Subject: Home training glove for stroke patients

Hello,

We supply rehabilitation clinics and want something that patients can take home: an air-driven training glove for the left hand, with a small pump unit that stands on the table. It should close and open limp or mildly stiff fingers, over and over. We expect to sell 20,000 sets a year.

The hand is about 180 mm long, with girths of 70 mm on the long fingers, 64 on the little finger and 76 on the thumb. From knuckle to tip, the joints of a long finger are 46, 33 and 28 mm apart; the little finger has 35, 20 and 24, the thumb 39 and 28. Index and middle knuckles sit about 22 mm apart.

A fist means 70, 90 and 60 degrees at the finger joints, and 50 and 50 at the thumb. We need that range both ways, against a stiffness of 0.08 N m at any joint. A limp hand should hold a 500 g ball or cup. All five digits should close within 8 seconds. Patients must be able to leave out single digits, using only their other hand.

The glove may rise 30 mm above the back of the hand and must carry no electricity. The unit should stay within 140 x 80 x 55 mm without its plugs, stand up to 0.8 m from the hand, and keep its hum off the table. The set should weigh under 500 g.

Power is 5 V, 6 W running, from a 2 A USB-C lead with a grip of up to 12.35 x 6.5 mm. Our sensing glove for the healthy hand plugs in with a 3.5 mm jack, grip up to 9 mm.

Stopping, or losing power, must let go of the hand, even if the controller hangs. Expect an hour's indoor use a day for two years.

Kind regards

# The design

**What a fist asks of the air**

A long finger turns 70 + 90 + 60 = 220 degrees from flat to fist. The actuator must push and pull, so I want one that works on pressure and on vacuum. Bladders in the palm would only open the hand, and would fill the space where the ball goes. A bellows along the back of each digit does both: under pressure it lengthens and curls the finger, and under vacuum it shortens and opens it. The wearer's own joints are the bearings.

The height limit and the finger spacing bound the bellows. I put its axis 11.5 mm above the cloth. With 2 mm of cloth and half of a 19 mm deep finger pocket, its lever about the joint is 23 mm. The folds are 17.5 mm over the crests and 10.5 at the roots, with a 0.4 mm wall. Inside, the mean diameter is 13.2 mm, or 137 mm2, so 100 kPa gives about 14 N.

Not all of that reaches the finger. A fist adds about 33 mm to the path over the knuckles, and the cloth on the back must give that. I choose a super-stretch neoprene of 0.4 MPa, 23 x 2 mm. Of every 20 mm, 7 mm lies under a rigid foot, so six lengths leave 78 mm free. The pull in a fist is 0.4 x 46 x 33/78, just under 8 N. At 180 degrees the cloth takes about 6.4 N and the folds about 3 N, which leaves 4.6 N, or 0.1 N m. With crests of 15 mm the thrust drops to 11 N and leaves 0.04 N m, half of what is asked. With crests of 20 mm, index and middle bellows would be only 2 mm apart where they start side by side. At 17.5 mm they have 4.5.

**Runs that rest in the hand's own curve**

A vented finger should fall back to a relaxed curve, so the bellows are blown in that curve, 90 degrees in all on a long finger. One continuous bellows would bow more than 20 mm off the line between its ends, and a hot tube that hangs straight would miss the mould. I use one bellows for each joint instead. The straightest kind bows only 2 mm. Three kinds make all fourteen. The material is a copolyester elastomer of 42 Shore D, blow-moulded, with the necks reamed to 9.5 mm.

ABS link tubes join them. Each neck is stretched 6% over a 10.1 mm spigot and bonded with polyurethane. A groove keeps a closed ring of glue across the moulding's parting line, and a 10.8 mm bead holds the neck while it cures. Every 20 mm a snapped ABS collar holds the run down, without squeezing it.

At the fingertip, 14 N acts 11.5 mm above the cloth, a moment of 161 N mm. The tip cap's foot is 14 x 18 mm including its heel, so on a long finger its bond sees about 0.27 MPa at the edge. The heel earns its place: the 9 mm foot alone would see 0.66 MPa. On the little finger the cloth curves away from the heel's last 2 mm, and glue must fill up to 0.5 mm there. Root blocks, with feet of 17 x 18 mm, see 0.19 MPa. The four finger runs push back with up to 56 N together. A palm strap, 20 mm wide under the root blocks, takes that to the web of the thumb.

Each bone has its own thin pocket under the cloth, 21 mm wide inside, with slits between that open as the digit straightens. The last strip of cloth rolls round the fingertip and is tacked under the pocket.

**Leaving a finger out**

Five solenoid valves in the unit would draw 5 x 1.2 = 6 W, the whole budget, and need five hoses. On the glove they would break the rule on electricity. I fit five small hand valves instead, fed by one hose. Four sit side by side in an ABS manifold on the wrist strap; the thumb's hangs in its own tube. Each has an acetal plug with a nitrile sleeve, which turns with it, seals and also holds the setting.

The finger valves are 17 mm apart and their levers 23.6 mm long, so the levers can't turn through 90 degrees side by side. At 75 degrees, 17 x cos 75 = 4.4 mm separates lever centrelines. The levers are 3.6 mm wide, so 0.8 mm stays free. The ports are shut from 64 degrees on, so lugs stop these plugs at 75.

A plain shut valve would keep its digit's air until someone turned the lever, even after a stop. So each barrel has a vent: a groove 0.8 mm wide, which leads past the sleeve's upper lip to the room. Turned shut, the valve closes the supply and opens its digit to that groove, through about 0.5 mm2. From about 23 to 53 degrees the digit's port is open to both, so no setting traps air. But a lever left there lets out the other digits' air too. At worst the pump then holds only about 10 kPa, a tenth of what they need, and the whole glove hardly moves until the lever is turned home. Before release the levers need a click at each end, or the unit a low-pressure warning. The thumb valve also stops at 75, as at 90 a rib of the sleeve would cover the groove.

**One pump, both ways**

Two pumps, one for each direction, would add 62 g and another body 27 mm across. One 370-size diaphragm pump (5 V, 3 W, 3 L/min, +120 and -60 kPa) does both jobs with two three-way solenoid valves. The glove valve alone, energised, fills the glove; the room valve alone empties it. With both at rest the glove is open to the room past the pump, so losing power vents it. The stop key has its own touch switch, which cuts the drives' rail without the controller. A relief valve opens at 105 kPa, whatever the controller does.

The pump's motor sits in an EPDM sleeve on two screws. The 27 mm pump head sets the height: its top is at 33 mm, the board hangs under the lid from 36.6 mm, and touch springs reach up to the panel, which gives 47 mm. The rear notch is 13 mm wide for the USB grip, and the jack's recess is 9.6 mm across. The hose locks in the end wall with a bayonet, and an O-ring seals it. Leads lie in loops, so that the lid lifts 30 mm before its plugs are pulled.

**Making and assembling**

At 20,000 sets a year the ABS and acetal pieces are injection-moulded, with draft on their deep walls and core pins for the barbed ports. The digits' cloth is cut on steel-rule dies. The hand's panels would change with glove size, so a laser cuts them; the model has only one size yet. Pump, solenoids, tees, relief valve, sensor, tubes and screws are bought.

The glove is sewn complete before any hard part goes on. The runs are bonded, cured and leak-tested by themselves. Then the glove is drawn over a hand form, the collar seats are bonded on, and the runs are laid in, capped and bonded at both ends. The manifold and its tubes follow. The unit is built up from its lower shell and opens with four screws from below. A bonded run can't be changed at home; a leak there means a new glove. It buys a light, flat joint, but whether the buyer agrees has still to be asked.

**Checking against the request**

- Full fist: missed. I estimate that a limp long finger reaches 210 of 220 degrees, and the little finger 190. Before release the digits' backs need a softer cloth, for this and the next point; how soft has to be worked out for each finger. It will hold the tip pockets back less, so they rely more on their grip. The model doesn't yet have this cloth. The thumb's 50 and 50 degrees are met on paper: cloth and folds leave about 14 - 6 - 3 = 5 N, or 0.11 N m.
- 0.08 N m closing: met on paper up to about 180 degrees on a long finger, missed beyond; the little finger falls short sooner. Held flat, I estimate that a digit still opens with 0.11 N m or more. Both are to be tested. A cramped hand is beyond this glove.
- Hand fit: met on paper. The joints have the spacing asked for, index and middle knuckles lie about 22 mm apart across the hand, and the pockets measure about 71 mm round inside, 65 on the little finger and 77 at the thumb's base.
- 500 g object: 100 g at 107 mm needs 0.105 N m, against a rated 0.12. The little finger needs 0.078 of 0.09. That carries the object from below. A cup held by its sides hangs on friction, and the grip this takes, above all at the thumb, isn't worked out yet. To be tested, as grip depends on the hand.
- Closing within 8 s: from their vented rest the runs take about 0.15 litre of free air, 3 s at full flow and about 6 s as pressure rises. From flat, under vacuum, they need more air, and that time must be calculated too. To be tested.
- Single digits, one-handed: at an estimated 0.05 N m, a lever needs about 4 N at its tip. To be tested.
- Height: met, 20.5 + 2 + 1.5 = 24 of 30 mm at the root blocks. No electricity on the glove: met.
- Unit: met, 122.6 x 70 x 47 mm with the socket's flange, within 140 x 80 x 55. Reach: met, with a 1 m hose for 0.8 m.
- Mass: about 420 g of 500, met by estimate.
- Power: pump and one valve take 4.2 W, which leaves 1.8 W for the board, so 6 W running is met on paper. At start the pump draws 1.3 A, and the total passes 6 W for a moment; with the valve's 0.24 A it stays within the lead's 2 A.
- USB and jack grips: met by their openings of 13 x 7.2 and 9.6 mm. The jack itself isn't drawn yet, and must be added before release.
- Letting go: met on paper for every digit. An open one empties through the hose, a shut one through the vent in its valve. How fast is to be tested.
- Hum and two years' life: to be tested.

Three spots need early trials. The tip pocket must grip the finger, which I expect only from a friction of about 0.65, hence its bare rubber inside. The palm strap must be bearable at the thumb's web, where its pressure is still to be calculated. And the manifold's bond reaches only 12 mm onto the strap, so a tug on the hose will try to peel it; the strap must reach further back under it.

design.py (build123d, millimetres) builds the pieces and their assembly, and ends with product, the parts list, where each made piece names the folder of its shop programs. Its other words: bodies: what moves as one, the first standing still; joins: how the copies of a body hold; joints: a tree, each at 0 in the pose drawn; stops: copies that meet at the end of a range; cables: drawn only; order: each copy with the way it comes from, and how far; show: about six seconds of the product at work; stands: false if it is held, hung or bolted down; slings: cloth or cord fast to two bodies; yearly: how many are made in a year; spec: the ratings, loads, sizes and flows of such a product; turn: leaves its place by turning; drives: what moves each axis; tools: tool points with their payload. Part 1 of 2:

FILE: design.py
"""Pneumatic hand training glove, left hand, with its table pump unit."""
import math
from collections import defaultdict

from build123d import *


# Where the glove and the pump unit lie. Glove: x toward the fingers, y toward the little finger, z = 0 on the wrist band.
GLOVE = Pos(0, 0, 53) * Rot(0, 0, 146) * Rot(0, -8.5, 0) * Rot(-22.5, 0, 0)
UNIT = Pos(49, 180, 0) * Rot(0, 0, -3)
DRAFT, PLAY = 1, 0.15

# Tubes and barbs
TUBE_D, TUBE_BORE, HOSE_BORE, TUBE_GAP = 6, 3, 4, 0.3
BARB_L, AIRWAY = 5.5, 2.2
STRAIGHT = BARB_L + 0.3
TUBE_BARB, HOSE_BARB = (4.05, 4.4, 4), (4.3, 4.7, 4.1)  # shank, crest and tip

# Bellows runs: one length of folds spans PITCH of cloth, and lies in an easy or a curled bend
PITCH, EASY, CURLED = 20, 10, 40
AXIS_H = 11.5
CREST_D, CREST_R, FOLDS = 17.5, 1, {EASY: 5, CURLED: 6}
NECK_D, NECK_BORE, VALLEY_LAND, FOLD_WALL = 10.5, 9.5, 0.5, 0.4  # the necks are blown 1.6 to 1.9 thick, and reamed
BELLOWS = {"Easy": (EASY, EASY), "Curled": (EASY, CURLED), "Short": (CURLED,)}  # the lengths of each bellows, from neck to neck
MOULD_LEAN = {"Easy": 0, "Curled": 5, "Short": 5}  # from the line through its necks, so that the hot tube hangs inside its bow
BELLOWS_RESIN = "copolyester elastomer TPC-ET, 42 Shore D, 80 MPa, black"
SPIGOT_D, SPIGOT_BEAD, SPIGOT_TIP, SPIGOT_L, LINK_BORE, LINK_STOP, CEMENT = 10.1, 10.8, 8.6, 5.9, 6.8, 0.6, 0.05
GLUE_X, GLUE_W, GLUE_D, GLUE_FLANK = 1.3, 1.6, 9.4, 0.3  # the floor of the glue groove round a spigot's shank
COLLAR_BORE = 11.3  # of anchors and sockets: it clears a neck, which its spigot stretches to 11.05
ANCHOR_L, ANCHOR_W, ANCHOR_H, ANCHOR_R = 7, 15.2, 19.6, 3
FOOT_W, FOOT_T, BEDDED = 18, 1.4, 0.2
SADDLE_W, SADDLE_Z, SADDLE_TOP, STALK_W, CATCH, CAP_PLAY = 12.6, 4.4, 9.3, 8.4, 0.5, 0.05
ROOT_L, ROOT_W, ROOT_H, ROOT_WALL, ROOT_END, NUB_D, NUB_L = 17, 16, 20.5, 1.3, 1.6, 7.4, 1.2
STEM_D = 4.6
TIP_L, TIP_W, HEEL_L = 9, 16, 5

# Cloth
CLOTH_T, THIN_T, HOOK_T = 2, 1.5, 0.5
FINGER_W = 23
TONGUES = {"index": (10.3, 10.5), "middle": (10.5, 10.5), "ring": (11.3, 13), "little": (10.3, 10.3)}  # right and left edge of the back panel at each root
WEBS = {"ring": ((11.8, 14.2), (14, 17)), "index": ((14, 18), (10.6, 11.6))}  # right and left edge, at the rear and at the widest
WEB_PEAK = 28
POCKET_T, POCKET_SLIT, TIP_TAB, TIP_LAP, TIP_LAP_W = 1, 0.5, 6, 8, 10
SEAM_BITE, HEM_R, HEM_SHORT = 5, 2, 2.5  # a pocket's seam lies SEAM_BITE inside the cut edges of both back and pocket
BAND_REAR, BAND_FRONT, BAND_RIGHT, BAND_LEFT, SHOULDER_R = -19, 22, -23, 34, 10
BAND_DEPTH, LEFT_R, RIGHT_R, FLAP_L, FLAP_END = 44, 28, 12, 24, 12
STRAP_REAR, STRAP_FRONT = -18, 21
PALM_REAR, PALM_FRONT, PALM_RIGHT, PALM_LEFT, PALM_DEPTH, PALM_FLAP = 18, 38, -28, 36, 34, 42
SEAM_D, SEAM_EDGE, STRAP_SEAM_TURN = 0.7, 0.7, 40
HOOK_L, HOOK_W, HOOK_R = 28, 18, 3
PANEL_RISE, SKIRT_R, THUMB_DROOP, THUMB_SPLAY, THUMB_BASE_L = 12, 8, 22, 14, 19
PANEL = Pos(BAND_FRONT, 0, 0) * Rot(0, -PANEL_RISE, 0)
THUMB = Pos(5, BAND_RIGHT - SHOULDER_R, -27) * Rot(90, 0, 0) * Rot(0, 0, -THUMB_DROOP) * Rot(0, -THUMB_SPLAY, 0) * Pos(THUMB_BASE_L, 0, CLOTH_T - BEDDED)

# Finger roots on the back panel: x, y, splay
ROOTS = {"little": (39, 39.5, 7), "ring": (35, 14.2, 4), "middle": (37.5, -8, 0), "index": (25.5, -29.5, -2)}
# The three sizes of digit. Each joint: its name, its full range, how far from the root it lies along the cloth, its bellows, and the depth inside the pocket beyond it.
# Pockets are 21 wide inside: girths of 70 on the long fingers, 64 on the little one and 76 on the thumb. From knuckle to fingertip a long finger has 107, the little one 79.
SIZES = {"long": [("base", 70, 29, "Easy", 19), ("middle", 90, 75, "Curled", 19), ("end", 60, 108, "Easy", 19)],
         "little": [("base", 70, 15, "Easy", 16), ("middle", 90, 50, "Short", 16), ("end", 60, 70, "Short", 16)],
         "thumb": [("base", 50, 29, "Easy", 22), ("end", 50, 68, "Easy", 19)]}
WEB_L = {"long": 21, "little": 16, "thumb": 8}  # from the base joint to the first pocket
RUNS = {"little": "little", "ring": "long", "middle": "long", "index": "long", "thumb": "thumb"}
STROKE_S = 6  # all five digits from open to a fist at 100 kPa; a limp hand closes in 2 s

# Manifold and hand valves: z = 0 on the tubes' axis
VALVE_PITCH, BARREL_D, BARREL_HALF = 17, 10, 5.5
VALVE_YS = [VALVE_PITCH * k for k in (1.5, 0.5, -0.5, -1.5)]
MANIFOLD_FRONT, MANIFOLD_REAR, MANIFOLD_W, MANIFOLD_R, FRONT_R, MANIFOLD_RIM, PORT_Y = -4, -34, 63, 9, 0.8, 1.1, 17
MANIFOLD_WALL, MANIFOLD_RIB, GALLERY_W, BASE_T, LABEL_T = 2, 1.2, 5, 1.5, 0.3
BORE_TOP_D, BORE_END_D, LEDGE_Z, RECESS_D = 6.4, 6.2, -3.1, 7.6
JOURNAL_D, WAIST_D, WAIST_FLATS, WAIST_TOP, WAIST_END, COLLAR_D, COLLAR_T = 6.1, 4.4, 3.6, 2.9, -4.7, 6, 0.7  # the seal fills the waist from end to end
SEAL_D, SEAL_STRETCH, SEAL_PORT, BEAD_D, BEAD_Z = 5.4, 0.3, 2.4, 6.9, -3.6
LIP_D, LIP_W, LIP_Z, LIP_ANGLE = 6.65, 0.8, 2.1, 38
LEVER_L, LEVER_W, HUB_D, LEVER_Z, LEVER_TOP = 23.6, 3.6, 9.4, 7.9, 11.4
LUG_H, NOTCH_START, NOTCH_ANGLE = 2, -22.5, 135
FINGER_TURN, THUMB_TURN = 75, 75  # to the shut stop. A port is shut from 64 on; levers side by side would meet at 78, and at 90 a rib of the seal would cover the vent
VENT_ANGLE, VENT_W, VENT_R, VENT_H = 52.5, 0.8, 4.1, 1.5  # a groove in the bore, and the height of the slot that leads from its top through the barrel's wall
MANIFOLD = Pos(0, 0, THIN_T + BARREL_HALF)
THUMB_VALVE_ROLL, THUMB_TUBE_L = -20, 15

# Pump unit: z = 0 on the table
CASE_L, CASE_W, CASE_R, CASE_H, CASE_DRAFT, CASE_EDGE = 122, 70, 20, 47, 1.5, 4
SHELL_Z, SEAM_Z, WALL, RIB = 1.5, 43.5, 2, 1.2
FLOOR_Z = SHELL_Z + WALL
RIM_W, RIM_BEVEL, PANEL_T = 3, 1.2, 1
LIP_H = 2
POSTS = [(sx * 47, sy * 23.5) for sx in (-1, 1) for sy in (-1, 1)]
POST_Z, POST_D, WELL_D, BOSS_D, PILOT_D, SCREW_HOLE = 33, 8.8, 6.2, 6, 2.3, 3.2
FEET = [(sx * 35, sy * 23.5) for sx in (-1, 1) for sy in (-1, 1)]
FOOT_D, FOOT_H = 10, 2
VENTS = [(x, 0) for x in (-48, -44, -40, 4, 8, 12, 16, 20)]
AIR_Z, SOCKET_X, SOCKET_D, SOCKET_L, SOCKET_BORE, FLANGE_D, FLANGE_T = 31, -60.4, 10.4, 10.5, 6.5, 12.6, 1.2
NOSE_L, GRIP_D, GRIP_L, GROOVE_D, GROOVE_W, GROOVE_X = 8.8, 10, 8, 4.1, 2, -6
RING_BORE, RING_CORD = 4, 1.5
BAYONET_R, BAYONET_W, BAYONET_L, BAYONET_PLAY, BAYONET_TURN, WINDOW_W = 4.7, 2, 1.4, 0.25, 50, 6
DETENT_H, DETENT_W, CUSHION_T, CUSHION_GAP = 0.3, 1.1, 2, 1.5
MOUTH_D, MOUTH_L = 7.4, 3.3  # the O-ring passes slots and window untouched
PUMP_X, PUMP_Z, HEAD_D, HEAD_L, MOTOR_D, MOTOR_L = -2, 19.5, 27, 24, 24.4, 30  # 370 size
NOZZLE_Z, TAG_Z = 9, 8
SLEEVE_X, SLEEVE_L, SLEEVE_D, SLEEVE_BORE, EAR_Y, EAR_W, EAR_Z, EAR_T, EAR_SQUEEZE = 35, 18, 29, 23.4, 19.5, 11, 10.5, 3, 0.4
COIL_X, COIL_Y, COIL_L, COIL_W, COIL_H, PORTS_L, PORTS_D = -15, 22.5, 20, 13, 14, 9, 11
CLAMP_X, CLAMP_Y, CLAMP_L, CLAMP_W, CLAMP_R, CLAMP_T = -12, 9, 56, 8, 2, 1.52
PAD_L, PAD_R, PAD_T, PAD_SQUEEZE = 11, 1, 3, 1
TEE_HUB, LINE_X, INLET_X, OUTLET_X, RELIEF_X, RELIEF_D, RELIEF_H = 3.2, -33, -18, -40, -21, 8, 13
SENSOR_Y, SENSOR_L, SENSOR_W, SENSOR_H = -22, 12, 10, 6

# Board
BOARD_Z, BOARD_T, BOARD_LEFT, BOARD_RIGHT, BOARD_HALF, NOTCH_X, NOTCH_Y = 36.6, 1.6, -40, 52, 31.8, 41, 19.8
BOARD_TOP = BOARD_Z + BOARD_T
BOARD_HOLES = [(sx * 34, sy * 25) for sx in (-1, 1) for sy in (-1, 1)]
BOARD_HOLE_D, BOARD_BOSS_D, BOARD_PILOT_D = 2.4, 4.8, 1.75
KEYS = [(44, 15.5 * k) for k in (-1, 0, 1)]
KEY_D = 6
DIGIT_X, DIGIT_STEP, SEGMENT_L, SEGMENT_W, WELLS_H = 12, 9, 6.4, 1.8, 2.8
SEGMENTS = [(DIGIT_X + DIGIT_STEP * u, DIGIT_STEP * v, 0 if v else 90) for u, v in ((-1, 0), (-0.5, 0.5), (0.5, 0.5), (1, 0), (0.5, -0.5), (-0.5, -0.5), (0, 0))]
LAMPS = [(30, -8), (30, 8)]
USB_X, USB_Y, USB_W, USB_H, USB_L = -19, 33, 8.94, 3.26, 6.8  # USB-C receptacle
TONGUE_W, TONGUE_H, USB_GRIP_W, USB_GRIP_H = 8.25, 2.4, 11, 6  # USB-C plug
JACK_X, JACK_Y, JACK_H, JACK_PEGS, PEG_D = 6, 25.5, 5, (-2.2, 4.8), 1.5  # 3.5 mm jack
JACK_Z, JACK_NOSE, JACK_GRIP_D = BOARD_TOP + JACK_H / 2, 8.2, 9.6  # the recess takes a plug's grip of up to 9
USB_ROOM_W, USB_ROOM_H = 13, 7.2  # for the largest USB-C overmould, 12.35 by 6.5
PORT_NOTCHES = [(USB_X, USB_ROOM_W, BOARD_TOP + (USB_H - USB_ROOM_H) / 2, 1), (JACK_X, 7.4, BOARD_TOP - 1.2, 3)]  # x, width, floor, corner
LEADS, SENSOR_LEAD = {"pump": (26, -22), "glove": (2, 15.8), "room": (2, -15.8)}, (-19, -28)
PH_PITCH, PH_END, PH_W, PH_H, PH_PLUG_H = 2, 0.95, 4.5, 6, 6.8  # JST PH
WIRE_D, SENSOR_LEAD_D = 1.2, 1.4

TURN_ROUND = Rot(0, 0, 180)
NECK_R, COLLAR_R = NECK_D / 2, COLLAR_BORE / 2
HALF_FOOT, SPAN = ANCHOR_L / 2, PITCH - ANCHOR_L  # the cloth lies flat under each anchor and bends between them
ROOT_REAR = HALF_FOOT - ROOT_L


def bend_radius(angle):
    return SPAN / math.radians(angle)


def bent(radius, angle):
    """The step along cloth that bends away from its top face."""
    return Pos(0, 0, -radius) * Rot(0, angle, 0) * Pos(0, 0, radius)


def course(bends):
    """Cloth under lengths of folds, as stretches of (length, bend)."""
    return [stretch for angle in bends for stretch in ((HALF_FOOT, 0), (SPAN, angle), (HALF_FOOT, 0))]


def along(stretches, distance):
    """The place on the cloth's top face at a distance from its start; it runs on flat past both ends."""
    at = Pos(min(distance, 0), 0)
    for length, angle in stretches:
        run, distance = min(max(distance, 0), length), distance - length
        at = at * (bent(length / math.radians(angle), angle * run / length) if angle else Pos(run, 0))
    return at * Pos(max(distance, 0), 0)


def across(at):
    """The plane square to x at a place, with y to the side and z up."""
    return Plane(at * Plane.YZ.location)


def root_place(finger):
    x, y, splay = ROOTS[finger]
    return Pos(x, y) * Rot(0, 0, splay)


def spot(at, x=0, y=0, z=0):
    return tuple((at * Pos(x, y, z)).position)


def way(at, x=0, y=0, z=0):
    return tuple((at * Pos(x, y, z)).position - at.position)


def bends_of(size):
    return [angle for *_, kind, _ in SIZES[size] for angle in BELLOWS[kind]]


def under(size, far):
    """The point on the underside of a digit's back, so far from its root."""
    return Vector(spot(along(course(bends_of(size)), far), z=-CLOTH_T))


def slope(a, b):
    return math.degrees(math.atan2(a.Z - b.Z, b.X - a.X))


def stations(size):
    """Each joint along the cloth, and the place past the tip cap where the back turns round the fingertip."""
    return [*(joint[2] for joint in SIZES[size]), PITCH * len(bends_of(size)) + TIP_TAB]


def rest_bends(size):
    """How far each joint is bent as the glove lies."""
    marks = [under(size, far) for far in stations(size)]
    slopes = [0, *(slope(a, b) for a, b in zip(marks, marks[1:]))]
    return [round(b - a) for a, b in zip(slopes, slopes[1:])]


def pocket_span(size, k):
    """Where a pocket begins and ends along the back."""
    marks = stations(size)
    return marks[k] + (POCKET_SLIT if k else WEB_L[size]), marks[k + 1] - POCKET_SLIT


def seam_span(size, k):
    first, last = pocket_span(size, k)
    return first + HEM_SHORT, last - HEM_SHORT * (k < len(SIZES[size]) - 1)


def pocket_place(size, k):
    """The start of a pocket's hems, on their top face, with x along them, and their slope. They lie straight, bedded in the slight arch of the back."""
    first, last = seam_span(size, k)
    a, b = under(size, first), under(size, last)
    at = Pos(a) * Rot(0, slope(a, b), 0)
    arch = spot(at.inverse() * Pos(under(size, (first + last) / 2)))[2]
    return at * Pos(0, 0, arch / 2), slope(a, b)


def in_pocket(size, k, far):
    """x and z of a point under the back, seen from a pocket."""
    return spot(pocket_place(size, k)[0].inverse() * Pos(under(size, far)))[::2]


def fingertip(size):
    """The roll of the back round the fingertip, down to the last pocket's floor: its inner radius, its angle, and its centre as seen from that pocket."""
    k = len(SIZES[size]) - 1
    (x, z), lean = in_pocket(size, k, stations(size)[-1]), math.radians(sum(bends_of(size)) - pocket_place(size, k)[1])
    radius = (z + SIZES[size][k][4] + POCKET_T - BEDDED) / (1 + math.cos(lean))
    return radius, 180 - math.degrees(lean), (x - radius * math.sin(lean), z - radius * math.cos(lean))


def barb(bore=0.0, size=TUBE_BARB):
    """A barb along x, its root at the origin."""
    shank, crest, tip = size
    with BuildPart() as part:
        with BuildSketch():
            Polygon((-1, bore / 2), (BARB_L, bore / 2), (BARB_L, tip / 2), (2.8, crest / 2), (2.5, shank / 2), (-1, shank / 2), align=None)
        revolve(axis=Axis.X)
    return part.part


def airway(start, end):
    """The drafted bore behind a barb, from its tip at start in to end along x."""
    with BuildPart() as part:
        with BuildSketch(Plane.YZ.offset(start)):
            Circle(AIRWAY / 2)
        extrude(amount=end - start, taper=0.25)
    return part.part


# ---------------------------------------------------------------- cloth
# A pattern is (thickness, outline of its flat middle, arms). An arm is (x, y, heading, width, folds, round end),
# and a fold is (outer radius, angle, flat run after it).

POCKET_R = FINGER_W / 2


def skirt(start, end, round_end):
    """An arm that turns down over the edge from start to end, on its right."""
    heading = math.degrees(math.atan2(end[1] - start[1], end[0] - start[0])) - 90
    return ((start[0] + end[0]) / 2, (start[1] + end[1]) / 2, heading, math.dist(start, end), [(SKIRT_R, 90, 0)], round_end)


def between(a, b, share):
    return tuple(u + (v - u) * share for u, v in zip(a, b))


def arcs(bends, last=HALF_FOOT):
    """The folds of cloth under lengths of bellows, from the first anchor's front edge on."""
    return [(bend_radius(angle), angle, ANCHOR_L if k < len(bends) else last) for k, angle in enumerate(bends, 1)]


def back_panel_pattern():
    def corner(finger, x, side):
        return spot(root_place(finger), x, side * TONGUES[finger][side > 0])[:2]

    right, left = ({finger: corner(finger, HALF_FOOT * (finger != "little"), side) for finger in ROOTS} for side in (-1, 1))
    rear_right, rear_left, ear_left = (0, BAND_RIGHT), (0, BAND_LEFT), corner("little", ROOT_REAR, 1)
    ear_right, waist_left = corner("index", ROOT_REAR - 7, -1), corner("little", ROOT_REAR, 0.3)
    outline = [rear_right, ear_right, right["index"], left["index"], (left["index"][0], right["middle"][1]), right["middle"], left["middle"],
               (right["ring"][0], left["middle"][1]), right["ring"], left["ring"], (left["ring"][0], right["little"][1]), right["little"], left["little"],
               ear_left, waist_left, rear_left]
    tabs = [(*between(right[finger], left[finger], 0.5), ROOTS[finger][2], sum(TONGUES[finger]), arcs([EASY]), 0) for finger in ("index", "middle", "ring")]
    skirts = [skirt(between(ear_right, right["index"], 0.05), between(ear_right, right["index"], 0.9), 5),
              skirt(between(rear_left, waist_left, 0.9), between(rear_left, waist_left, 0.05), 7)]
    return CLOTH_T, outline, tabs + skirts


def oblong(rear, front, right=BAND_RIGHT, left=BAND_LEFT):
    return [(rear, right), (front, right), (front, left), (rear, left)]


def strip_pattern(folds, width=FINGER_W):
    return CLOTH_T, oblong(0, HALF_FOOT, -width / 2, width / 2), [(HALF_FOOT, 0, 0, width, folds, 0)]


def trough_z(size, k):
    """Where the half round of a pocket begins, below its hems."""
    return POCKET_R - POCKET_T - SIZES[size][k][4]


def tip_strip_pattern(size, turn, lap):
    return strip_pattern([*arcs(bends_of(size)[-1:], HALF_FOOT + TIP_TAB), (fingertip(size)[0] + CLOTH_T, turn, lap)])


def tip_width(share):
    """From the front of the fingertip on, the back narrows with the pocket's half round, to its lap."""
    return math.hypot(FINGER_W * math.cos(share * math.pi / 2), TIP_LAP_W * math.sin(share * math.pi / 2))


BAND_X, BAND_W = (BAND_REAR + BAND_FRONT) / 2, BAND_FRONT - BAND_REAR
STRAP_X, STRAP_W = (STRAP_REAR + STRAP_FRONT) / 2, STRAP_FRONT - STRAP_REAR
PALM_X, PALM_W, PALM_WALL = (PALM_REAR + PALM_FRONT) / 2, PALM_FRONT - PALM_REAR, PALM_DEPTH - 2 * SHOULDER_R
LAP = CLOTH_T + HOOK_T
PATTERNS = {
    # The band's right flap closes over its left one. The strap runs on round the palm, across that opening, and hooks onto the right flap.
    "wrist_band": (CLOTH_T, oblong(BAND_REAR, BAND_FRONT), [
        (BAND_X, BAND_LEFT, 90, BAND_W, [(SHOULDER_R, 90, BAND_DEPTH - LAP - SHOULDER_R - LEFT_R), (LEFT_R, 90, FLAP_L)], FLAP_END),
        (BAND_X, BAND_RIGHT, -90, BAND_W, [(SHOULDER_R, 90, BAND_DEPTH - SHOULDER_R - RIGHT_R), (RIGHT_R, 90, FLAP_L)], FLAP_END)]),
    "strap": (THIN_T, oblong(STRAP_REAR, STRAP_FRONT), [
        (STRAP_X, BAND_LEFT, 90, STRAP_W, [(SHOULDER_R + THIN_T, 90, BAND_DEPTH + HOOK_T - SHOULDER_R - LEFT_R), (LEFT_R + THIN_T, 90, FLAP_L + 5)], 10),
        (STRAP_X, BAND_RIGHT, -90, STRAP_W, [(30, 15, 7)], 10)]),
    # The palm strap is sewn under the root blocks. It holds them down behind the knuckles, and takes their thrust to the web between thumb and index finger
    "palm_strap": (THIN_T, oblong(PALM_REAR, PALM_FRONT, PALM_RIGHT, PALM_LEFT), [
        (PALM_X, PALM_LEFT, 90, PALM_W, [(SHOULDER_R, 90, PALM_WALL - THIN_T - HOOK_T), (SHOULDER_R, 90, PALM_FLAP)], PALM_W / 2),
        (PALM_X, PALM_RIGHT, -90, PALM_W, [(SHOULDER_R, 90, PALM_WALL), (SHOULDER_R, 90, PALM_FLAP)], PALM_W / 2)]),
    "back_panel": back_panel_pattern(),
    "thumb_base": (CLOTH_T, [(HALF_FOOT, -POCKET_R), (HALF_FOOT, POCKET_R), (-4, 20), (-15, 17), (-THUMB_BASE_L, 9), (-THUMB_BASE_L, -7), (-14, -POCKET_R)],
                   [(HALF_FOOT, 0, 0, FINGER_W, arcs([EASY]), 0)]),
    "base_strip": strip_pattern(arcs([EASY, EASY])),
    "web_blank": strip_pattern(arcs([EASY, EASY]), 2 * FINGER_W),
    "middle_strip": strip_pattern(arcs([CURLED, EASY])),
    "little_middle_strip": strip_pattern(arcs([CURLED])),
}


def cloth(thick, outline, arms):
    """A cut panel as it lies in the glove, its top face on z = 0."""
    with BuildPart() as part:
        if outline:
            with BuildSketch():
                Polygon(*outline, align=None)
            extrude(amount=thick, dir=(0, 0, -1))
        for x, y, heading, width, folds, round_end in arms:
            at = Pos(x, y) * Rot(0, 0, heading)
            for radius, angle, run in folds:
                with BuildSketch(across(at)):
                    Rectangle(width, thick, align=(Align.CENTER, Align.MAX))
                revolve(axis=Axis(spot(at, z=-radius), way(at, y=1)), revolution_arc=angle)
                at = at * bent(radius, angle)
                if run:
                    with BuildSketch(across(at)):
                        Rectangle(width, thick, align=(Align.CENTER, Align.MAX))
                    extrude(amount=run)
                    at = at * Pos(run, 0)
            if round_end:
                with BuildSketch(Plane(at)):
                    Ellipse(round_end, width / 2)
                    Rectangle(round_end, width, align=(Align.MIN, Align.CENTER), mode=Mode.INTERSECT)
                extrude(amount=-thick)
    return part.part


def make_wrist_band():
    return cloth(*PATTERNS["wrist_band"])


def make_strap():
    return cloth(*PATTERNS["strap"])


def make_palm_strap():
    return cloth(*PATTERNS["palm_strap"])


def make_back_panel():
    return cloth(*PATTERNS["back_panel"])


def make_thumb_base():
    return cloth(*PATTERNS["thumb_base"])


def make_base_strip():
    return cloth(*PATTERNS["base_strip"])


def web_edge(finger, side):
    """Points of one edge of a webbed strip, measured along its top face and across it. It swells from the rear and rounds off into the finger."""
    rear, widest = WEBS[finger][side > 0]
    swell = [(WEB_PEAK * k / 8, rear + (widest - rear) * math.sin(k * math.pi / 16)) for k in range(8)]
    nose = [(WEB_PEAK + (2 * PITCH - WEB_PEAK) * k / 6, POCKET_R + (widest - POCKET_R) * (1 - (k / 6) ** 2)) for k in range(7)]
    return [(x, side * y) for x, y in swell + nose]


def webbed_strip(finger):
    """A base strip that widens into the webs beside its finger."""
    blank, stretches = cloth(*PATTERNS["web_blank"]), course([EASY, EASY])
    middle = along(stretches, PITCH)
    with BuildPart() as part:
        add(blank)
        with BuildSketch(Plane(middle)):
            with BuildLine():
                right, left = (Spline(*[(spot(middle.inverse() * along(stretches, far))[0], y) for far, y in web_edge(finger, side)]) for side in (-1, 1))
                for end in (0, 1):
                    Line(right @ end, left @ end)
            make_face()
        extrude(amount=PITCH, both=True, mode=Mode.INTERSECT)
    return part.part


def make_ring_strip():
    return webbed_strip("ring")


def make_index_strip():
    return webbed_strip("index")


def make_middle_strip():
    return cloth(*PATTERNS["middle_strip"])


def make_little_middle_strip():
    return cloth(*PATTERNS["little_middle_strip"])


def tip_strip(size):
    """The end of a digit's back. It rolls over the fingertip and laps under the last pocket, where a bar tack closes the tip."""
    radius, turn, _ = fingertip(size)
    top, start = cloth(*tip_strip_pattern(size, turn - 90, 0)), along(course(bends_of(size)[-1:]), PITCH + TIP_TAB)
    with BuildPart() as part:
        for k in range(10):
            at = start * bent(radius + CLOTH_T, turn - 90 + 10 * k)
            with BuildSketch(across(at)):
                Rectangle(tip_width(k / 9), CLOTH_T, align=(Align.CENTER, Align.MAX))
        loft()
        with BuildSketch(across(at)):
            Rectangle(TIP_LAP_W, CLOTH_T, align=(Align.CENTER, Align.MAX))
        extrude(amount=TIP_LAP)
        add(top)
    return part.part


def make_little_tip_strip():
    return tip_strip("little")


def make_tip_strip():
    return tip_strip("long")


def make_hook_patch():
    with BuildPart() as part:
        with BuildSketch():
            RectangleRounded(HOOK_L, HOOK_W, HOOK_R)
        extrude(amount=HOOK_T)
    return part.part


# A pocket is a straight trough under one bone: a half round and two flat walls, whose hems turn in under the back. x runs along the hems.
# They are lapped on with a stretch stitch, on a post-bed glove machine, before any hard part goes on. The slits between the pockets open freely as the digit straightens.
SEAM_Y = POCKET_R - SEAM_BITE
HEM_FLAT = 2 * SEAM_BITE - HEM_R


def hem_length(size, k):
    return in_pocket(size, k, seam_span(size, k)[1])[0]


def pocket_ends(size, k):
    """A function that gives where a pocket begins and ends at a height: each end halves the bend to the next pocket, and the last follows the fingertip."""
    (x0, z0), (x1, z1) = (in_pocket(size, k, far) for far in pocket_span(size, k))
    slopes = [pocket_place(size, n)[1] for n in range(len(SIZES[size]))]
    rear, front = [0, *(math.tan(math.radians(b - a) / 2) for a, b in zip(slopes, slopes[1:])), None][k:k + 2]
    radius, _, (x, centre) = fingertip(size)
    return lambda z: (x0 + (z0 - z) * rear, x1 - (z1 - z) * front if front else x + math.sqrt(radius ** 2 - (z - centre) ** 2))


def wall_heights(size, k):
    """From the half round up to the hem."""
    low = trough_z(size, k)
    return [low + (-HEM_R - low) * n / 4 for n in range(5)]


def pocket(size, k):
    ends, low, heights = pocket_ends(size, k), trough_z(size, k), wall_heights(size, k)
    with BuildPart() as part:
        for turn in range(0, 181, 15):
            first, last = ends(low - (POCKET_R - POCKET_T / 2) * math.sin(math.radians(turn)))
            with BuildSketch(Plane(Pos(0, 0, low) * Rot(-turn, 0, 0))):
                with Locations((first, POCKET_R - POCKET_T)):
                    Rectangle(last - first, POCKET_T, align=Align.MIN)
        loft()
        for y in (POCKET_R - POCKET_T, -POCKET_R):
            with BuildSketch(Plane.XZ.offset(-y)):
                with BuildLine():
                    front = Spline(*[(ends(z)[1], z) for z in heights])
                    Polyline(front @ 1, (ends(-HEM_R)[0], -HEM_R), (ends(low)[0], low), front @ 0)
                make_face()
            extrude(amount=POCKET_T, dir=(0, 1, 0))
        with BuildSketch(Plane.YZ):
            with Locations((POCKET_R - HEM_R, -HEM_R)):
                Circle(HEM_R)
                Circle(HEM_R - POCKET_T, mode=Mode.SUBTRACT)
                Rectangle(HEM_R, HEM_R, align=Align.MIN, mode=Mode.INTERSECT)
            with Locations((POCKET_R - HEM_R, 0)):
                Rectangle(HEM_FLAT, POCKET_T, align=Align.MAX)
            mirror(about=Plane.YZ)
        extrude(amount=hem_length(size, k), dir=(1, 0, 0))
    return part.part


def make_base_pocket():
    return pocket("long", 0)


def make_middle_pocket():
    return pocket("long", 1)


def make_tip_pocket():
    return pocket("long", 2)


def make_little_base_pocket():
    return pocket("little", 0)


def make_little_middle_pocket():
    return pocket("little", 1)


def make_little_tip_pocket():
    return pocket("little", 2)


def make_thumb_pocket():
    return pocket("thumb", 0)


# ---------------------------------------------------------------- bellows runs

def chord(kind):
    """The cloth under a bellows' first neck, seen from the bellows, whose x is the line of the hot tube that it is blown from."""
    far = spot(along(course(BELLOWS[kind]), PITCH * len(BELLOWS[kind])), z=AXIS_H)
    return Rot(0, math.degrees(math.atan2(far[2] - AXIS_H, far[0])) + MOULD_LEAN[kind], 0) * Pos(0, 0, -AXIS_H)


def necks(kind):
    """The two ends of a bellows, with x pointing out of it."""
    stretches, length = course(BELLOWS[kind]), PITCH * len(BELLOWS[kind])
    return [chord(kind) * along(stretches, far) * Pos(0, 0, AXIS_H) * turn for far, turn in ((LINK_STOP / 2, TURN_ROUND), (length - LINK_STOP / 2, Rot()))]


def fold(angle, wall):
    """One fold about x, with a round crest, as wide as the inside of its bend allows."""
    half = (SPAN + (AXIS_H - NECK_R) * math.radians(angle)) / FOLDS[angle] / 2 - VALLEY_LAND / 2
    centre, crest, foot = CREST_D / 2 - CREST_R, CREST_R - wall, NECK_R - 1.5 * FOLD_WALL
    lean = math.atan((half - CREST_R) / (centre - NECK_R)) * 0.97
    top = (crest * math.cos(lean), centre + crest * math.sin(lean))
    base = top[0] + (top[1] - foot) * math.tan(lean)
    with BuildPart() as part:
        with BuildSketch():
            with BuildLine():
                ThreePointArc(top, (0, centre + crest), (-top[0], top[1]))
                Polyline((-top[0], top[1]), (-base, foot), (-base, 0), (base, 0), (base, foot), top)
            make_face()
        revolve(axis=Axis.X)
    return part.part


def bellows_skin(kind, wall=0.0, bore=NECK_D):
    """The outside of a bellows or, with its folds' wall and its necks' bore, the room inside."""
    bends, at = BELLOWS[kind], chord(kind) * Pos(LINK_STOP / 2, 0)
    folds = {angle: fold(angle, wall) for angle in bends}
    flats, crests = [HALF_FOOT - LINK_STOP / 2, *[ANCHOR_L] * (len(bends) - 1), HALF_FOOT - LINK_STOP / 2], []
    with BuildPart() as part:
        for flat, angle in zip(flats, (*bends, 0)):
            with BuildSketch(across(at * Pos(0, 0, AXIS_H))):
                Circle(bore / 2)
            extrude(amount=flat)
            at = at * Pos(flat, 0)
            if angle:
                radius = bend_radius(angle)
                with BuildSketch(across(at * Pos(0, 0, AXIS_H))):
                    Circle(NECK_R - wall)
                revolve(axis=Axis(spot(at, z=-radius), way(at, y=1)), revolution_arc=angle)
                crests += [at * bent(radius, angle * (k + 0.5) / FOLDS[angle]) * Pos(0, 0, AXIS_H) * folds[angle] for k in range(FOLDS[angle])]
                at = at * bent(radius, angle)
        add(crests)
    return part.part


def bellows(kind):
    outside, inside = bellows_skin(kind), bellows_skin(kind, FOLD_WALL, NECK_BORE)
    with BuildPart() as part:
        add(outside)
        add(inside, mode=Mode.SUBTRACT)
    return part.part


def make_easy_bellows():
    return bellows("Easy")


def make_curled_bellows():
    return bellows("Curled")


def make_short_bellows():
    return bellows("Short")


# A spigot's outline from its stop to its tip. The reamed neck is primed, stretched 6% over the shank and bonded to it with reactive polyurethane.
# The groove keeps a closed ring of glue that the neck can't wipe off, which seals across the shank's parting line.
# The bead snaps out into the first fold, and holds the neck while the glue cures.
GLUE_GROOVE = [(GLUE_X - GLUE_FLANK, SPIGOT_D / 2), (GLUE_X, GLUE_D / 2), (GLUE_X + GLUE_W, GLUE_D / 2), (GLUE_X + GLUE_W + GLUE_FLANK, SPIGOT_D / 2)]
SPIGOT = [(LINK_STOP / 2, COLLAR_R - CEMENT), (LINK_STOP / 2, SPIGOT_D / 2), *GLUE_GROOVE,
          (HALF_FOOT + 0.7, SPIGOT_D / 2), (HALF_FOOT + 1.1, SPIGOT_BEAD / 2), (SPIGOT_L, SPIGOT_TIP / 2)]
ROOT_FLOOR, TIP_FLOOR, ROOT_BARB = ROOT_REAR + ROOT_END, HALF_FOOT - TIP_L + ROOT_END, ROOT_REAR - NUB_L


def socket_r(x):
    """The radius of the drafted socket in a root block or tip cap."""
    return COLLAR_R + (x - LINK_STOP / 2) * math.tan(math.radians(DRAFT * 0.6))


def spigot_bore(floor):
    """The drafted bore of a spigot, from its tip in to floor along x."""
    with BuildPart() as part:
        with BuildSketch(Plane.YZ.offset(SPIGOT_L)):
            Circle(LINK_BORE / 2)
        extrude(amount=floor - SPIGOT_L, taper=0.5)
    return part.part


def make_link_tube():
    """Joins two bellows inside an anchor."""
    bore = spigot_bore(0)
    with BuildPart() as part:
        with BuildSketch():
            Polygon((-SPIGOT_L, 0), (SPIGOT_L, 0), *reversed(SPIGOT), *[(-x, r) for x, r in SPIGOT], align=None)
        revolve(axis=Axis.X)
        with PolarLocations(0, 2):
            add(bore, mode=Mode.SUBTRACT)
    return part.part


ROOT_PORT = Pos(ROOT_BARB, 0) * TURN_ROUND
ROOT_AIRWAY = ROOT_BARB - ROOT_FLOOR - ROOT_END


def make_root_link():
    """Leads the air from a tube into the first bellows; it is cemented into the root block and bears on its rear wall."""
    nipple, bore, passage = barb(), spigot_bore(ROOT_FLOOR + ROOT_END), airway(BARB_L, ROOT_AIRWAY)
    with BuildPart() as part:
        with BuildSketch():
            Polygon((ROOT_BARB, 0), (SPIGOT_L, 0), *reversed(SPIGOT), (ROOT_FLOOR + 0.5, socket_r(ROOT_FLOOR) - CEMENT), (ROOT_FLOOR, COLLAR_R - 0.7),
                    (ROOT_FLOOR, STEM_D / 2), (ROOT_BARB, STEM_D / 2), align=None)
        revolve(axis=Axis.X)
        add(bore, mode=Mode.SUBTRACT)
        with Locations(ROOT_PORT):
            add(nipple)
            add(passage, mode=Mode.SUBTRACT)
    return part.part


def make_tip_plug():
    """Shuts the last bellows; it is cemented into the tip cap."""
    bore = spigot_bore(TIP_FLOOR + ROOT_END)
    with BuildPart() as part:
        with BuildSketch():
            Polygon((TIP_FLOOR, 0), (SPIGOT_L, 0), *reversed(SPIGOT), (TIP_FLOOR + 0.5, socket_r(TIP_FLOOR) - CEMENT), (TIP_FLOOR, COLLAR_R - 0.7), align=None)
        revolve(axis=Axis.X)
        add(bore, mode=Mode.SUBTRACT)
    return part.part


# Seats, root blocks and tip caps are bonded to the finished glove with reactive polyurethane, which soaks the jersey. Each foot spans both pocket seams,
# whose thread takes the pull on into the pocket. A stalled finger loads the bond with 0.1 MPa under a seat, 0.2 under a root block and 0.3 under a tip cap.

def make_anchor_seat():
    """A foot on the digit's back, and the lower half of a collar round a bellows' band or necks."""
    side = [(FOOT_W / 2, -BEDDED), (FOOT_W / 2, FOOT_T), (STALK_W / 2, FOOT_T), (STALK_W / 2, SADDLE_Z), (SADDLE_W / 2, SADDLE_Z), (SADDLE_W / 2, SADDLE_TOP - 0.5), (SADDLE_W / 2 - 0.3, SADDLE_TOP)]
    with BuildPart() as part:
        with BuildSketch(Plane.YZ):
            Polygon(*side, *[(-y, z) for y, z in reversed(side)], align=None)
            with Locations((0, AXIS_H)):
                Circle(COLLAR_R, mode=Mode.SUBTRACT)
            with Locations((0, 2.9)):
                RectangleRounded(STALK_W - 3.2, 3, 0.8, mode=Mode.SUBTRACT)
        extrude(amount=HALF_FOOT, both=True, taper=DRAFT * 0.6)
    return part.part


def make_anchor_cap():
    """The upper half of the collar. Its barbs snap under the saddle. It squeezes nothing: it holds the run down by a band or a link's stop, between the folds."""
    low, leg, hook, ledge = FOOT_T + 0.6, SADDLE_W / 2 + 0.1, SADDLE_W / 2 - CATCH, SADDLE_Z - CAP_PLAY
    side = [(leg, AXIS_H), (leg, ledge), (hook, ledge), (hook, ledge - 0.6), (leg + 0.3, low)]
    with BuildPart() as part:
        with BuildSketch(Plane.YZ) as arch:
            with Locations((0, low)):
                Rectangle(ANCHOR_W, ANCHOR_H - low, align=(Align.CENTER, Align.MIN))
            fillet(arch.vertices().group_by(Axis.Y)[-1], ANCHOR_R)
            Polygon(*reversed(side), *[(-y, z) for y, z in side], align=None, mode=Mode.SUBTRACT)
            with Locations((0, AXIS_H)):
                Circle(COLLAR_R, mode=Mode.SUBTRACT)
            with Locations((-5.1, AXIS_H + 5.6), (5.1, AXIS_H + 5.6)):
                Circle(0.8, mode=Mode.SUBTRACT)
        extrude(amount=HALF_FOOT, both=True, taper=DRAFT * 0.6)
    return part.part


def neck_socket(floor):
    """The bore that takes a link or plug, and the neck on it: it opens at x = HALF_FOOT and runs toward -x."""
    with BuildPart() as part:
        with BuildSketch(Plane.XY.offset(AXIS_H)):
            Polygon((HALF_FOOT, 0), (HALF_FOOT, COLLAR_R + 0.3), *[(x, socket_r(x)) for x in (HALF_FOOT - 0.5, floor + 0.4)],
                    (floor, COLLAR_R - 0.5), (floor, 0), align=None)
        revolve(axis=Axis((0, 0, AXIS_H), (1, 0, 0)))
    return part.part


def foot_plate(length):
    """From the mouth of a socket back along x, or on ahead of it if negative."""
    with BuildPart() as part:
        with BuildSketch(Plane.YZ.offset(HALF_FOOT)):
            with Locations((0, -BEDDED)):
                Rectangle(FOOT_W, FOOT_T + BEDDED, align=(Align.CENTER, Align.MIN))
        extrude(amount=-length, taper=DRAFT * 0.6)
    return part.part


def make_root_block():
    inner = ROOT_W - 2 * ROOT_WALL
    socket, foot = neck_socket(ROOT_FLOOR), foot_plate(ROOT_L)
    with BuildPart() as part:
        with BuildSketch(Plane.YZ.offset(HALF_FOOT)):
            with Locations((0, -BEDDED)):
                RectangleRounded(ROOT_W, ROOT_H + BEDDED, 1, align=(Align.CENTER, Align.MIN))
        extrude(amount=-ROOT_L, taper=DRAFT * 0.6)
        fillet(part.faces().sort_by(Axis.X)[0].edges(), 0.6)
        add(foot)
        with BuildSketch(Plane.YZ.offset(ROOT_REAR)):
            with Locations((0, AXIS_H)):
                Circle(NUB_D / 2)
        extrude(amount=-NUB_L, taper=5 * DRAFT)
        with BuildSketch(Plane.YZ.offset(HALF_FOOT)):  # coring round the socket
            with Locations((0, ROOT_WALL)):
                Rectangle(inner, ROOT_H - 2 * ROOT_WALL, align=(Align.CENTER, Align.MIN))
            with Locations((0, AXIS_H)):
                Circle(COLLAR_R + ROOT_WALL, mode=Mode.SUBTRACT)
                Rectangle(ROOT_W, 7.6, mode=Mode.SUBTRACT)
                Rectangle(7, ROOT_H, align=(Align.CENTER, Align.MIN), mode=Mode.SUBTRACT)
        extrude(amount=ROOT_FLOOR - HALF_FOOT, taper=DRAFT * 0.6, mode=Mode.SUBTRACT)
        add(socket, mode=Mode.SUBTRACT)
        with Locations(Pos(ROOT_FLOOR, 0, AXIS_H) * Rot(0, 90, 0)):
            Hole(STEM_D / 2 + 0.1, ROOT_END + NUB_L)
    return part.part


def make_tip_cap():
    """Takes the thrust at the end of a run; its socket opens toward +x. A heel under the last folds keeps it from tipping."""
    socket, foot, heel = neck_socket(TIP_FLOOR), foot_plate(TIP_L), foot_plate(-HEEL_L)
    with BuildPart() as part:
        with BuildSketch(Plane.YZ.offset(HALF_FOOT)) as arch:
            with Locations((0, -BEDDED)):
                Rectangle(TIP_W, AXIS_H + BEDDED, align=(Align.CENTER, Align.MIN))
            fillet(arch.vertices().group_by(Axis.Y)[0], 2.8)
            with Locations((0, AXIS_H)):
                Circle(TIP_W / 2)
        extrude(amount=-TIP_L, taper=DRAFT)
        fillet(part.faces().sort_by(Axis.X)[0].edges(), 2.6)
        add([foot, heel])
        with BuildSketch(Plane.YZ.offset(HALF_FOOT)):
            with Locations((0, 1.4)):
                RectangleRounded(TIP_W - 3.6, 5.6, 1.2, align=(Align.CENTER, Align.MIN))
            with Locations((0, AXIS_H)):
                Circle(COLLAR_R + 1.4, mode=Mode.SUBTRACT)
        extrude(amount=-(TIP_L - 2.2), taper=DRAFT, mode=Mode.SUBTRACT)
        add(socket, mode=Mode.SUBTRACT)
    return part.part


# ---------------------------------------------------------------- manifold and hand valves

def sectors(inner, outer, angle, z):
    """Two opposite parts of a ring, each from a lug's edge on through the angle."""
    rays = [math.radians(NOTCH_START + angle * k / 2) for k in range(3)]
    with BuildSketch(Plane.XY.offset(z)) as pair:
        with PolarLocations(0.01, 2):
            Polygon((0, 0), *[(2 * outer * math.cos(a), 2 * outer * math.sin(a)) for a in rays], align=None)
        Circle(outer, mode=Mode.INTERSECT)
        Circle(inner, mode=Mode.SUBTRACT)
    return pair.sketch


def barrel(turn):
    """A valve's barrel with the two lugs that stop its plug, open and after that turn."""
    lugs = sectors(BORE_TOP_D / 2 + 0.4, BARREL_D / 2 - 0.2, NOTCH_ANGLE - turn, BARREL_HALF)
    with BuildPart() as part:
        with BuildSketch():
            Circle(BARREL_D / 2)
        extrude(amount=BARREL_HALF, both=True, taper=DRAFT)
        extrude(lugs, amount=LUG_H, dir=(0, 0, 1), taper=DRAFT * 0.7)
    return part.part


def barrel_bore():
    """With the vent that opens a shut digit to the room. It works with the plug either way round."""
    with BuildPart() as part:
        with BuildSketch(Plane.XZ):
            Polygon((0, -BARREL_HALF), (RECESS_D / 2 + 0.05, -BARREL_HALF), (RECESS_D / 2, LEDGE_Z), (BORE_END_D / 2, LEDGE_Z),
                    (BORE_TOP_D / 2, BARREL_HALF - 0.8), (BORE_TOP_D / 2 + 0.3, BARREL_HALF), (0, BARREL_HALF), align=None)
        revolve(axis=Axis.Z)
        for reach, depth in ((VENT_R, BARREL_HALF), (BARREL_D / 2 + 1, VENT_H)):
            with BuildSketch(Plane(Pos(0, 0, BARREL_HALF) * Rot(0, 0, VENT_ANGLE))):
                Rectangle(reach, VENT_W, align=(Align.MIN, Align.CENTER))
            extrude(amount=-depth, taper=DRAFT * 0.6)
    return part.part


def manifold_plan(inset, front):
    with BuildSketch() as plan:
        with Locations((MANIFOLD_REAR + inset, 0)):
            Rectangle(front - MANIFOLD_REAR - inset, MANIFOLD_W - 2 * inset, align=(Align.MIN, Align.CENTER))
        fillet(plan.vertices().group_by(Axis.X)[0], MANIFOLD_R - inset)
        fillet(plan.vertices().group_by(Axis.X)[-1], FRONT_R)
    return plan.sketch


GALLERY_X, BASE_FRONT, LABEL_FRONT = MANIFOLD_FRONT - 2.4, MANIFOLD_FRONT - 1.4, MANIFOLD_FRONT - 2.6
FINGER_PORTS = [Pos(BARREL_D / 2, y) for y in VALVE_YS]
HOSE_PORT, THUMB_PORT = (Pos(MANIFOLD_REAR, y) * TURN_ROUND for y in (PORT_Y, -PORT_Y))
FINGER_AIRWAY, REAR_AIRWAY = GALLERY_X - 1 - BARREL_D / 2, -MANIFOLD_WALL - 1


def make_manifold():
    """Four valve barrels ahead of a flat case. Ribs inside wall off a U-shaped gallery that joins all six ports."""
    outer, rebate, label = manifold_plan(0, MANIFOLD_FRONT), manifold_plan(MANIFOLD_RIM, BASE_FRONT), manifold_plan(MANIFOLD_RIM, LABEL_FRONT)
    room = manifold_plan(MANIFOLD_WALL, GALLERY_X)
    valve, bore, nipple, inlet = barrel(FINGER_TURN), barrel_bore(), barb(), barb(size=HOSE_BARB)
    front_way, rear_way = airway(BARB_L, FINGER_AIRWAY), airway(BARB_L, REAR_AIRWAY)
    rib_x, leg = GALLERY_X - GALLERY_W, GALLERY_W / 2 + MANIFOLD_RIB
    with BuildPart() as part:
        extrude(outer, amount=BARREL_HALF, both=True, taper=DRAFT)
        with Locations(*[(0, y) for y in VALVE_YS]):
            add(valve)
            add(bore, mode=Mode.SUBTRACT)
        with Locations(*FINGER_PORTS, THUMB_PORT):
            add(nipple)
        with Locations(HOSE_PORT):
            add(inlet)
        with BuildSketch(Plane.XY.offset(-BARREL_HALF)):
            add(room)
            with Locations((rib_x, 0)):
                Rectangle(MANIFOLD_RIB, MANIFOLD_W, align=(Align.MAX, Align.CENTER), mode=Mode.SUBTRACT)
            with Locations((rib_x, PORT_Y), (rib_x, -PORT_Y)):
                Rectangle(-MANIFOLD_REAR, 2 * leg, align=(Align.MAX, Align.CENTER), mode=Mode.SUBTRACT)
                Rectangle(rib_x - MANIFOLD_REAR - MANIFOLD_WALL, GALLERY_W, align=(Align.MAX, Align.CENTER))
        extrude(amount=2 * BARREL_HALF - MANIFOLD_WALL, taper=DRAFT * 0.6, mode=Mode.SUBTRACT)
        extrude(Pos(0, 0, -BARREL_HALF) * rebate, amount=BASE_T, mode=Mode.SUBTRACT)
        extrude(Pos(0, 0, BARREL_HALF) * label, amount=-LABEL_T, mode=Mode.SUBTRACT)
        with Locations(*FINGER_PORTS):
            add(front_way, mode=Mode.SUBTRACT)
        with Locations(HOSE_PORT, THUMB_PORT):
            add(rear_way, mode=Mode.SUBTRACT)
    return part.part


def make_manifold_base():
    """Shuts the gallery. It is gated on its inner face, where the stub stands free in the middle blind cell."""
    plan = manifold_plan(MANIFOLD_RIM + PLAY, BASE_FRONT - PLAY)
    with BuildPart() as part:
        extrude(Pos(0, 0, BASE_T) * plan, amount=-BASE_T, taper=DRAFT * 2)
    return part.part


def make_label():
    plan = manifold_plan(MANIFOLD_RIM + PLAY, LABEL_FRONT - PLAY)
    with BuildPart() as part:
        extrude(plan, amount=LABEL_T)
    return part.part


VALVE_PORTS = [Pos(BARREL_D / 2, 0), Pos(-BARREL_D / 2, 0) * TURN_ROUND]


def make_thumb_valve():
    valve, bore, nipple, passage = barrel(THUMB_TURN), barrel_bore(), barb(), airway(BARB_L, -BARREL_D / 2)
    with BuildPart() as part:
        add(valve)
        with Locations(*VALVE_PORTS):
            add(nipple)
            add(passage, mode=Mode.SUBTRACT)
        add(bore, mode=Mode.SUBTRACT)
    return part.part


def waist(z, stretch=0.0):
    """The plug's section under its seal or, less the stretch, the seal's bore; the flats key the seal to the plug."""
    with BuildSketch(Plane.XY.offset(z)) as section:
        Circle((WAIST_D - stretch) / 2)
        Rectangle(WAIST_FLATS - stretch, WAIST_D + 1, mode=Mode.INTERSECT)
    return section.sketch


def make_valve_plug():
    """Open with its lever along the tube."""
    hub, under, tip = HUB_D / 2, BARREL_HALF + 0.1, WAIST_END - COLLAR_T
    notches, stem = sectors(BORE_TOP_D / 2, hub + 1, NOTCH_ANGLE, under), waist(WAIST_END)
    with BuildPart() as part:
        for z, inset in ((LEVER_Z, 0), (LEVER_TOP - 0.4, 0.07), (LEVER_TOP, 0.4)):
            with BuildSketch(Plane.XY.offset(z)) as lever:
                SlotOverall(LEVER_L - 2 * inset, LEVER_W - 2 * inset)
                Circle(hub - inset)
                fillet([v for v in lever.vertices() if abs(v.X) < hub and abs(v.Y) > 1], 2.5 + inset)
        loft(ruled=True)
        with BuildSketch(Plane.XZ):  # hub, journal and collar
            Polygon((0, LEVER_Z), (0, WAIST_TOP), (JOURNAL_D / 2, WAIST_TOP), (JOURNAL_D / 2, under), (hub - 0.15, under), (hub - 0.1, LEVER_Z), align=None)
            Polygon((0, WAIST_END), (0, tip), (COLLAR_D / 2 - 0.3, tip), (COLLAR_D / 2, tip + 0.3), (COLLAR_D / 2, WAIST_END), align=None)
        revolve(axis=Axis.Z)
        extrude(stem, amount=WAIST_TOP - WAIST_END)
        with BuildSketch(Plane.XZ):
            Polygon((0, LEVER_TOP), (0, under), (1.7, under), (1.8, LEVER_Z - 0.5), (2.3, LEVER_Z), (2.5, LEVER_TOP), align=None)
        revolve(axis=Axis.Z, mode=Mode.SUBTRACT)
        extrude(notches, amount=LUG_H + 0.1, dir=(0, 0, 1), mode=Mode.SUBTRACT)
        Cylinder(AIRWAY / 2, WAIST_D, rotation=(0, 90, 0), mode=Mode.SUBTRACT)
    return part.part

def make_valve_seal():
    """A sleeve of 60 Shore A, stretched dry onto the plug's waist and greased outside. Only its lips touch the bore, squeezed by nearly a quarter: two rings and four ribs,
    which fence a cell round each port and two cells between them, one of which always lies at the barrel's vent. It fills four fifths of its gland and keeps the setting with 0.02 to 0.05 N m.
    The journal pushes it home, until its bead is 0.6 past the barrel's ledge. The plug's collar then backs the bead, and leaves it a gap of only 0.1 to escape by."""
    bore, sleeve = waist(WAIST_END, SEAL_STRETCH), SEAL_D / 2
    with BuildPart() as part:
        with BuildSketch(Plane.XZ):
            Polygon((0, WAIST_END), (COLLAR_D / 2, WAIST_END), (BEAD_D / 2, BEAD_Z - 0.3), (BEAD_D / 2, BEAD_Z), (sleeve, BEAD_Z), (sleeve, WAIST_TOP), (0, WAIST_TOP), align=None)
            with Locations((sleeve, -LIP_Z), (sleeve, LIP_Z)):
                SlotOverall(LIP_D - SEAL_D, LIP_W)
        revolve(axis=Axis.Z)
        with BuildSketch():
            for turn in (-LIP_ANGLE, LIP_ANGLE):
                with PolarLocations(sleeve - 0.01, 2, turn):
                    SlotOverall(LIP_D - SEAL_D, LIP_W)
        extrude(amount=LIP_Z, both=True)
        extrude(bore, amount=WAIST_TOP - WAIST_END, mode=Mode.SUBTRACT)
        Cylinder(SEAL_PORT / 2, BEAD_D, rotation=(0, 90, 0), mode=Mode.SUBTRACT)
    return part.part


# ---------------------------------------------------------------- pump unit

def case_plan(inset, z):
    with BuildSketch(Plane.XY.offset(z)) as plan:
        RectangleRounded(CASE_L - 2 * inset, CASE_W - 2 * inset, CASE_R - inset)
    return plan.sketch


def tub(inset):
    plan = case_plan(inset, SEAM_Z)
    with BuildPart() as part:
        extrude(plan, amount=SHELL_Z + inset - SEAM_Z, taper=CASE_DRAFT)
        fillet(part.faces().sort_by(Axis.Z)[0].edges(), CASE_EDGE - inset)
    return part.part


def port_notches(reach):
    """Open notches in the rear wall for the power plug and the mirror jack, with a recess down to the jack's nose."""
    with BuildPart() as part:
        for y, notches in ((BOARD_HALF - 1, PORT_NOTCHES), (JACK_Y + JACK_NOSE - 0.2, [(JACK_X, JACK_GRIP_D, JACK_Z - JACK_GRIP_D / 2, JACK_GRIP_D / 2 - 0.2)])):
            with BuildSketch(Plane.XZ.offset(-y)) as outline:
                for x, width, z, corner in notches:
                    Polygon((x - width / 2, z), (x + width / 2, z), (x + width / 2 + 0.3, SEAM_Z), (x - width / 2 - 0.3, SEAM_Z), align=None)
                    fillet([v for v in outline.vertices() if abs(v.Y - z) < 0.01 and abs(v.X - x) < width], corner)
            extrude(amount=BOARD_HALF - 1 + reach - y, dir=(0, 1, 0))
    return part.part


def socket_hole(reach):
    """The air socket's hole and the flat for its flange, in the end wall."""
    with BuildPart() as part:
        with BuildSketch(Plane.YZ.offset(SOCKET_X)):
            with Locations((0, AIR_Z)):
                Circle(SOCKET_D / 2 + 0.05)
        extrude(amount=WALL + 0.5)
        with BuildSketch(Plane.YZ.offset(SOCKET_X)):
            with Locations((0, AIR_Z)):
                Circle(FLANGE_D / 2 + 0.2)
        extrude(amount=-reach)
    return part.part


EARS = [(SLEEVE_X, side * EAR_Y) for side in (-1, 1)]
CLAMP_SCREWS = [(CLAMP_X, side * CLAMP_Y) for side in (-1, 1)]
EAR_BOSS_Z, CLAMP_Z = EAR_Z + EAR_T - EAR_SQUEEZE, FLOOR_Z + COIL_H + PAD_T - PAD_SQUEEZE


def make_lower_shell():
    outside, inside, notches, hole = tub(0), tub(WALL), port_notches(6), socket_hole(2)
    with BuildPart() as part:
        add(outside)
        add(inside, mode=Mode.SUBTRACT)
        with BuildSketch(Plane.XY.offset(POST_Z)):  # posts for the case screws, with their wells
            with Locations(*POSTS):
                Circle(POST_D / 2)
        extrude(amount=FLOOR_Z - 0.5 - POST_Z, taper=-0.6)
        with BuildSketch(Plane.XY.offset(POST_Z - WALL)):
            with Locations(*POSTS):
                Circle(WELL_D / 2)
        extrude(amount=SHELL_Z + WALL - POST_Z, taper=-0.6, mode=Mode.SUBTRACT)
        with Locations(*[(x, y, POST_Z) for x, y in POSTS]):
            Hole(SCREW_HOLE / 2, WALL)
        with BuildSketch(Plane.XY.offset(EAR_Z)):  # ribs under the sleeve's ears
            with Locations(*EARS):
                Rectangle(EAR_W, RIB)
                Rectangle(RIB, EAR_W)
        extrude(amount=FLOOR_Z - EAR_Z, taper=-0.6)
        for places, top in ((EARS, EAR_BOSS_Z), (CLAMP_SCREWS, CLAMP_Z)):  # bosses on which the washers and the valve clamp land
            with BuildSketch(Plane.XY.offset(top)):
                with Locations(*places):
                    Circle(BOSS_D / 2)
            extrude(amount=FLOOR_Z - top, taper=-0.6)
            with BuildSketch(Plane.XY.offset(top)):
                with Locations(*places):
                    Circle(PILOT_D / 2 + 0.05)
            extrude(amount=FLOOR_Z - top, taper=0.5, mode=Mode.SUBTRACT)
        with BuildSketch(Plane.XY.offset(FLOOR_Z)):  # a nest for each solenoid valve
            with Locations(*[(COIL_X + COIL_L / 2, side * COIL_Y) for side in (-1, 1)]):
                Rectangle(COIL_L + 0.3 + 2 * RIB, COIL_W + 0.3 + 2 * RIB)
                Rectangle(COIL_L + 0.3, COIL_W + 0.3, mode=Mode.SUBTRACT)
        extrude(amount=1.3)
        with BuildSketch(Plane.XY.offset(SHELL_Z)):
            with Locations(*VENTS):
                SlotOverall(20, 1.6, rotation=90)
        extrude(amount=WALL, mode=Mode.SUBTRACT)
        with BuildSketch(Plane.XY.offset(SHELL_Z)):
            with Locations(*FEET):
                Circle(FOOT_D / 2 + 0.2)
        extrude(amount=FOOT_H - SHELL_Z, mode=Mode.SUBTRACT)
        add(notches, mode=Mode.SUBTRACT)
        add(hole, mode=Mode.SUBTRACT)
    return part.part


def make_lid():
    outer, recess = case_plan(0, SEAM_Z), case_plan(RIM_W, CASE_H)
    lip = case_plan(WALL + PLAY, SEAM_Z) - case_plan(WALL + PLAY + RIB, SEAM_Z)
    notches, deck = port_notches(6), CASE_H - PANEL_T
    with BuildPart() as part:
        extrude(outer, amount=CASE_H - SEAM_Z, taper=CASE_DRAFT)
        chamfer(part.faces().sort_by(Axis.Z)[-1].edges(), RIM_BEVEL)
        extrude(recess, amount=-PANEL_T, mode=Mode.SUBTRACT)
        extrude(lip, amount=-LIP_H)
        add(notches, mode=Mode.SUBTRACT)
        with BuildSketch(Plane.XZ.offset(0.2 - JACK_Y - JACK_NOSE)):  # the top of the jack's recess
            with Locations((JACK_X, JACK_Z)):
                Circle(JACK_GRIP_D / 2)
        extrude(amount=-WALL, mode=Mode.SUBTRACT)
        for places, low, boss, pilot in ((POSTS, POST_Z, BOSS_D, PILOT_D), (BOARD_HOLES, BOARD_TOP, BOARD_BOSS_D, BOARD_PILOT_D)):
            with BuildSketch(Plane.XY.offset(low)):
                with Locations(*places):
                    Circle(boss / 2)
            extrude(amount=SEAM_Z - low, taper=-0.6)
            with BuildSketch(Plane.XY.offset(low)):
                with Locations(*places):
                    Circle(pilot / 2 + 0.05)
            extrude(amount=SEAM_Z + 0.7 - low, taper=0.5, mode=Mode.SUBTRACT)
        with BuildSketch(Plane.XY.offset(SEAM_Z)):  # light wells over the level digit
            with Locations((DIGIT_X, 0)):
                RectangleRounded(2 * DIGIT_STEP + 4.4, DIGIT_STEP + 4.4, 2)
            with Locations((DIGIT_X - DIGIT_STEP / 2, 0), (DIGIT_X + DIGIT_STEP / 2, 0)):
                RectangleRounded(DIGIT_STEP - 4.4, DIGIT_STEP - 4.4, 0.8, mode=Mode.SUBTRACT)
        extrude(amount=-WELLS_H)
        with BuildSketch(Plane.XY.offset(deck)):  # windows for the digit and the lamps, and holes for the touch springs
            for x, y, turn in SEGMENTS:
                with Locations((x, y)):
                    SlotOverall(SEGMENT_L, SEGMENT_W, rotation=turn)
            with Locations(*LAMPS):
                Circle(1.5)
            with Locations(*KEYS):
                Circle(KEY_D / 2 + 0.5)
        extrude(amount=-6, taper=DRAFT, mode=Mode.SUBTRACT)
    return part.part


def make_top_panel():
    plan = case_plan(RIM_W + PLAY, 0)
    with BuildPart() as part:
        extrude(plan, amount=PANEL_T)
    return part.part
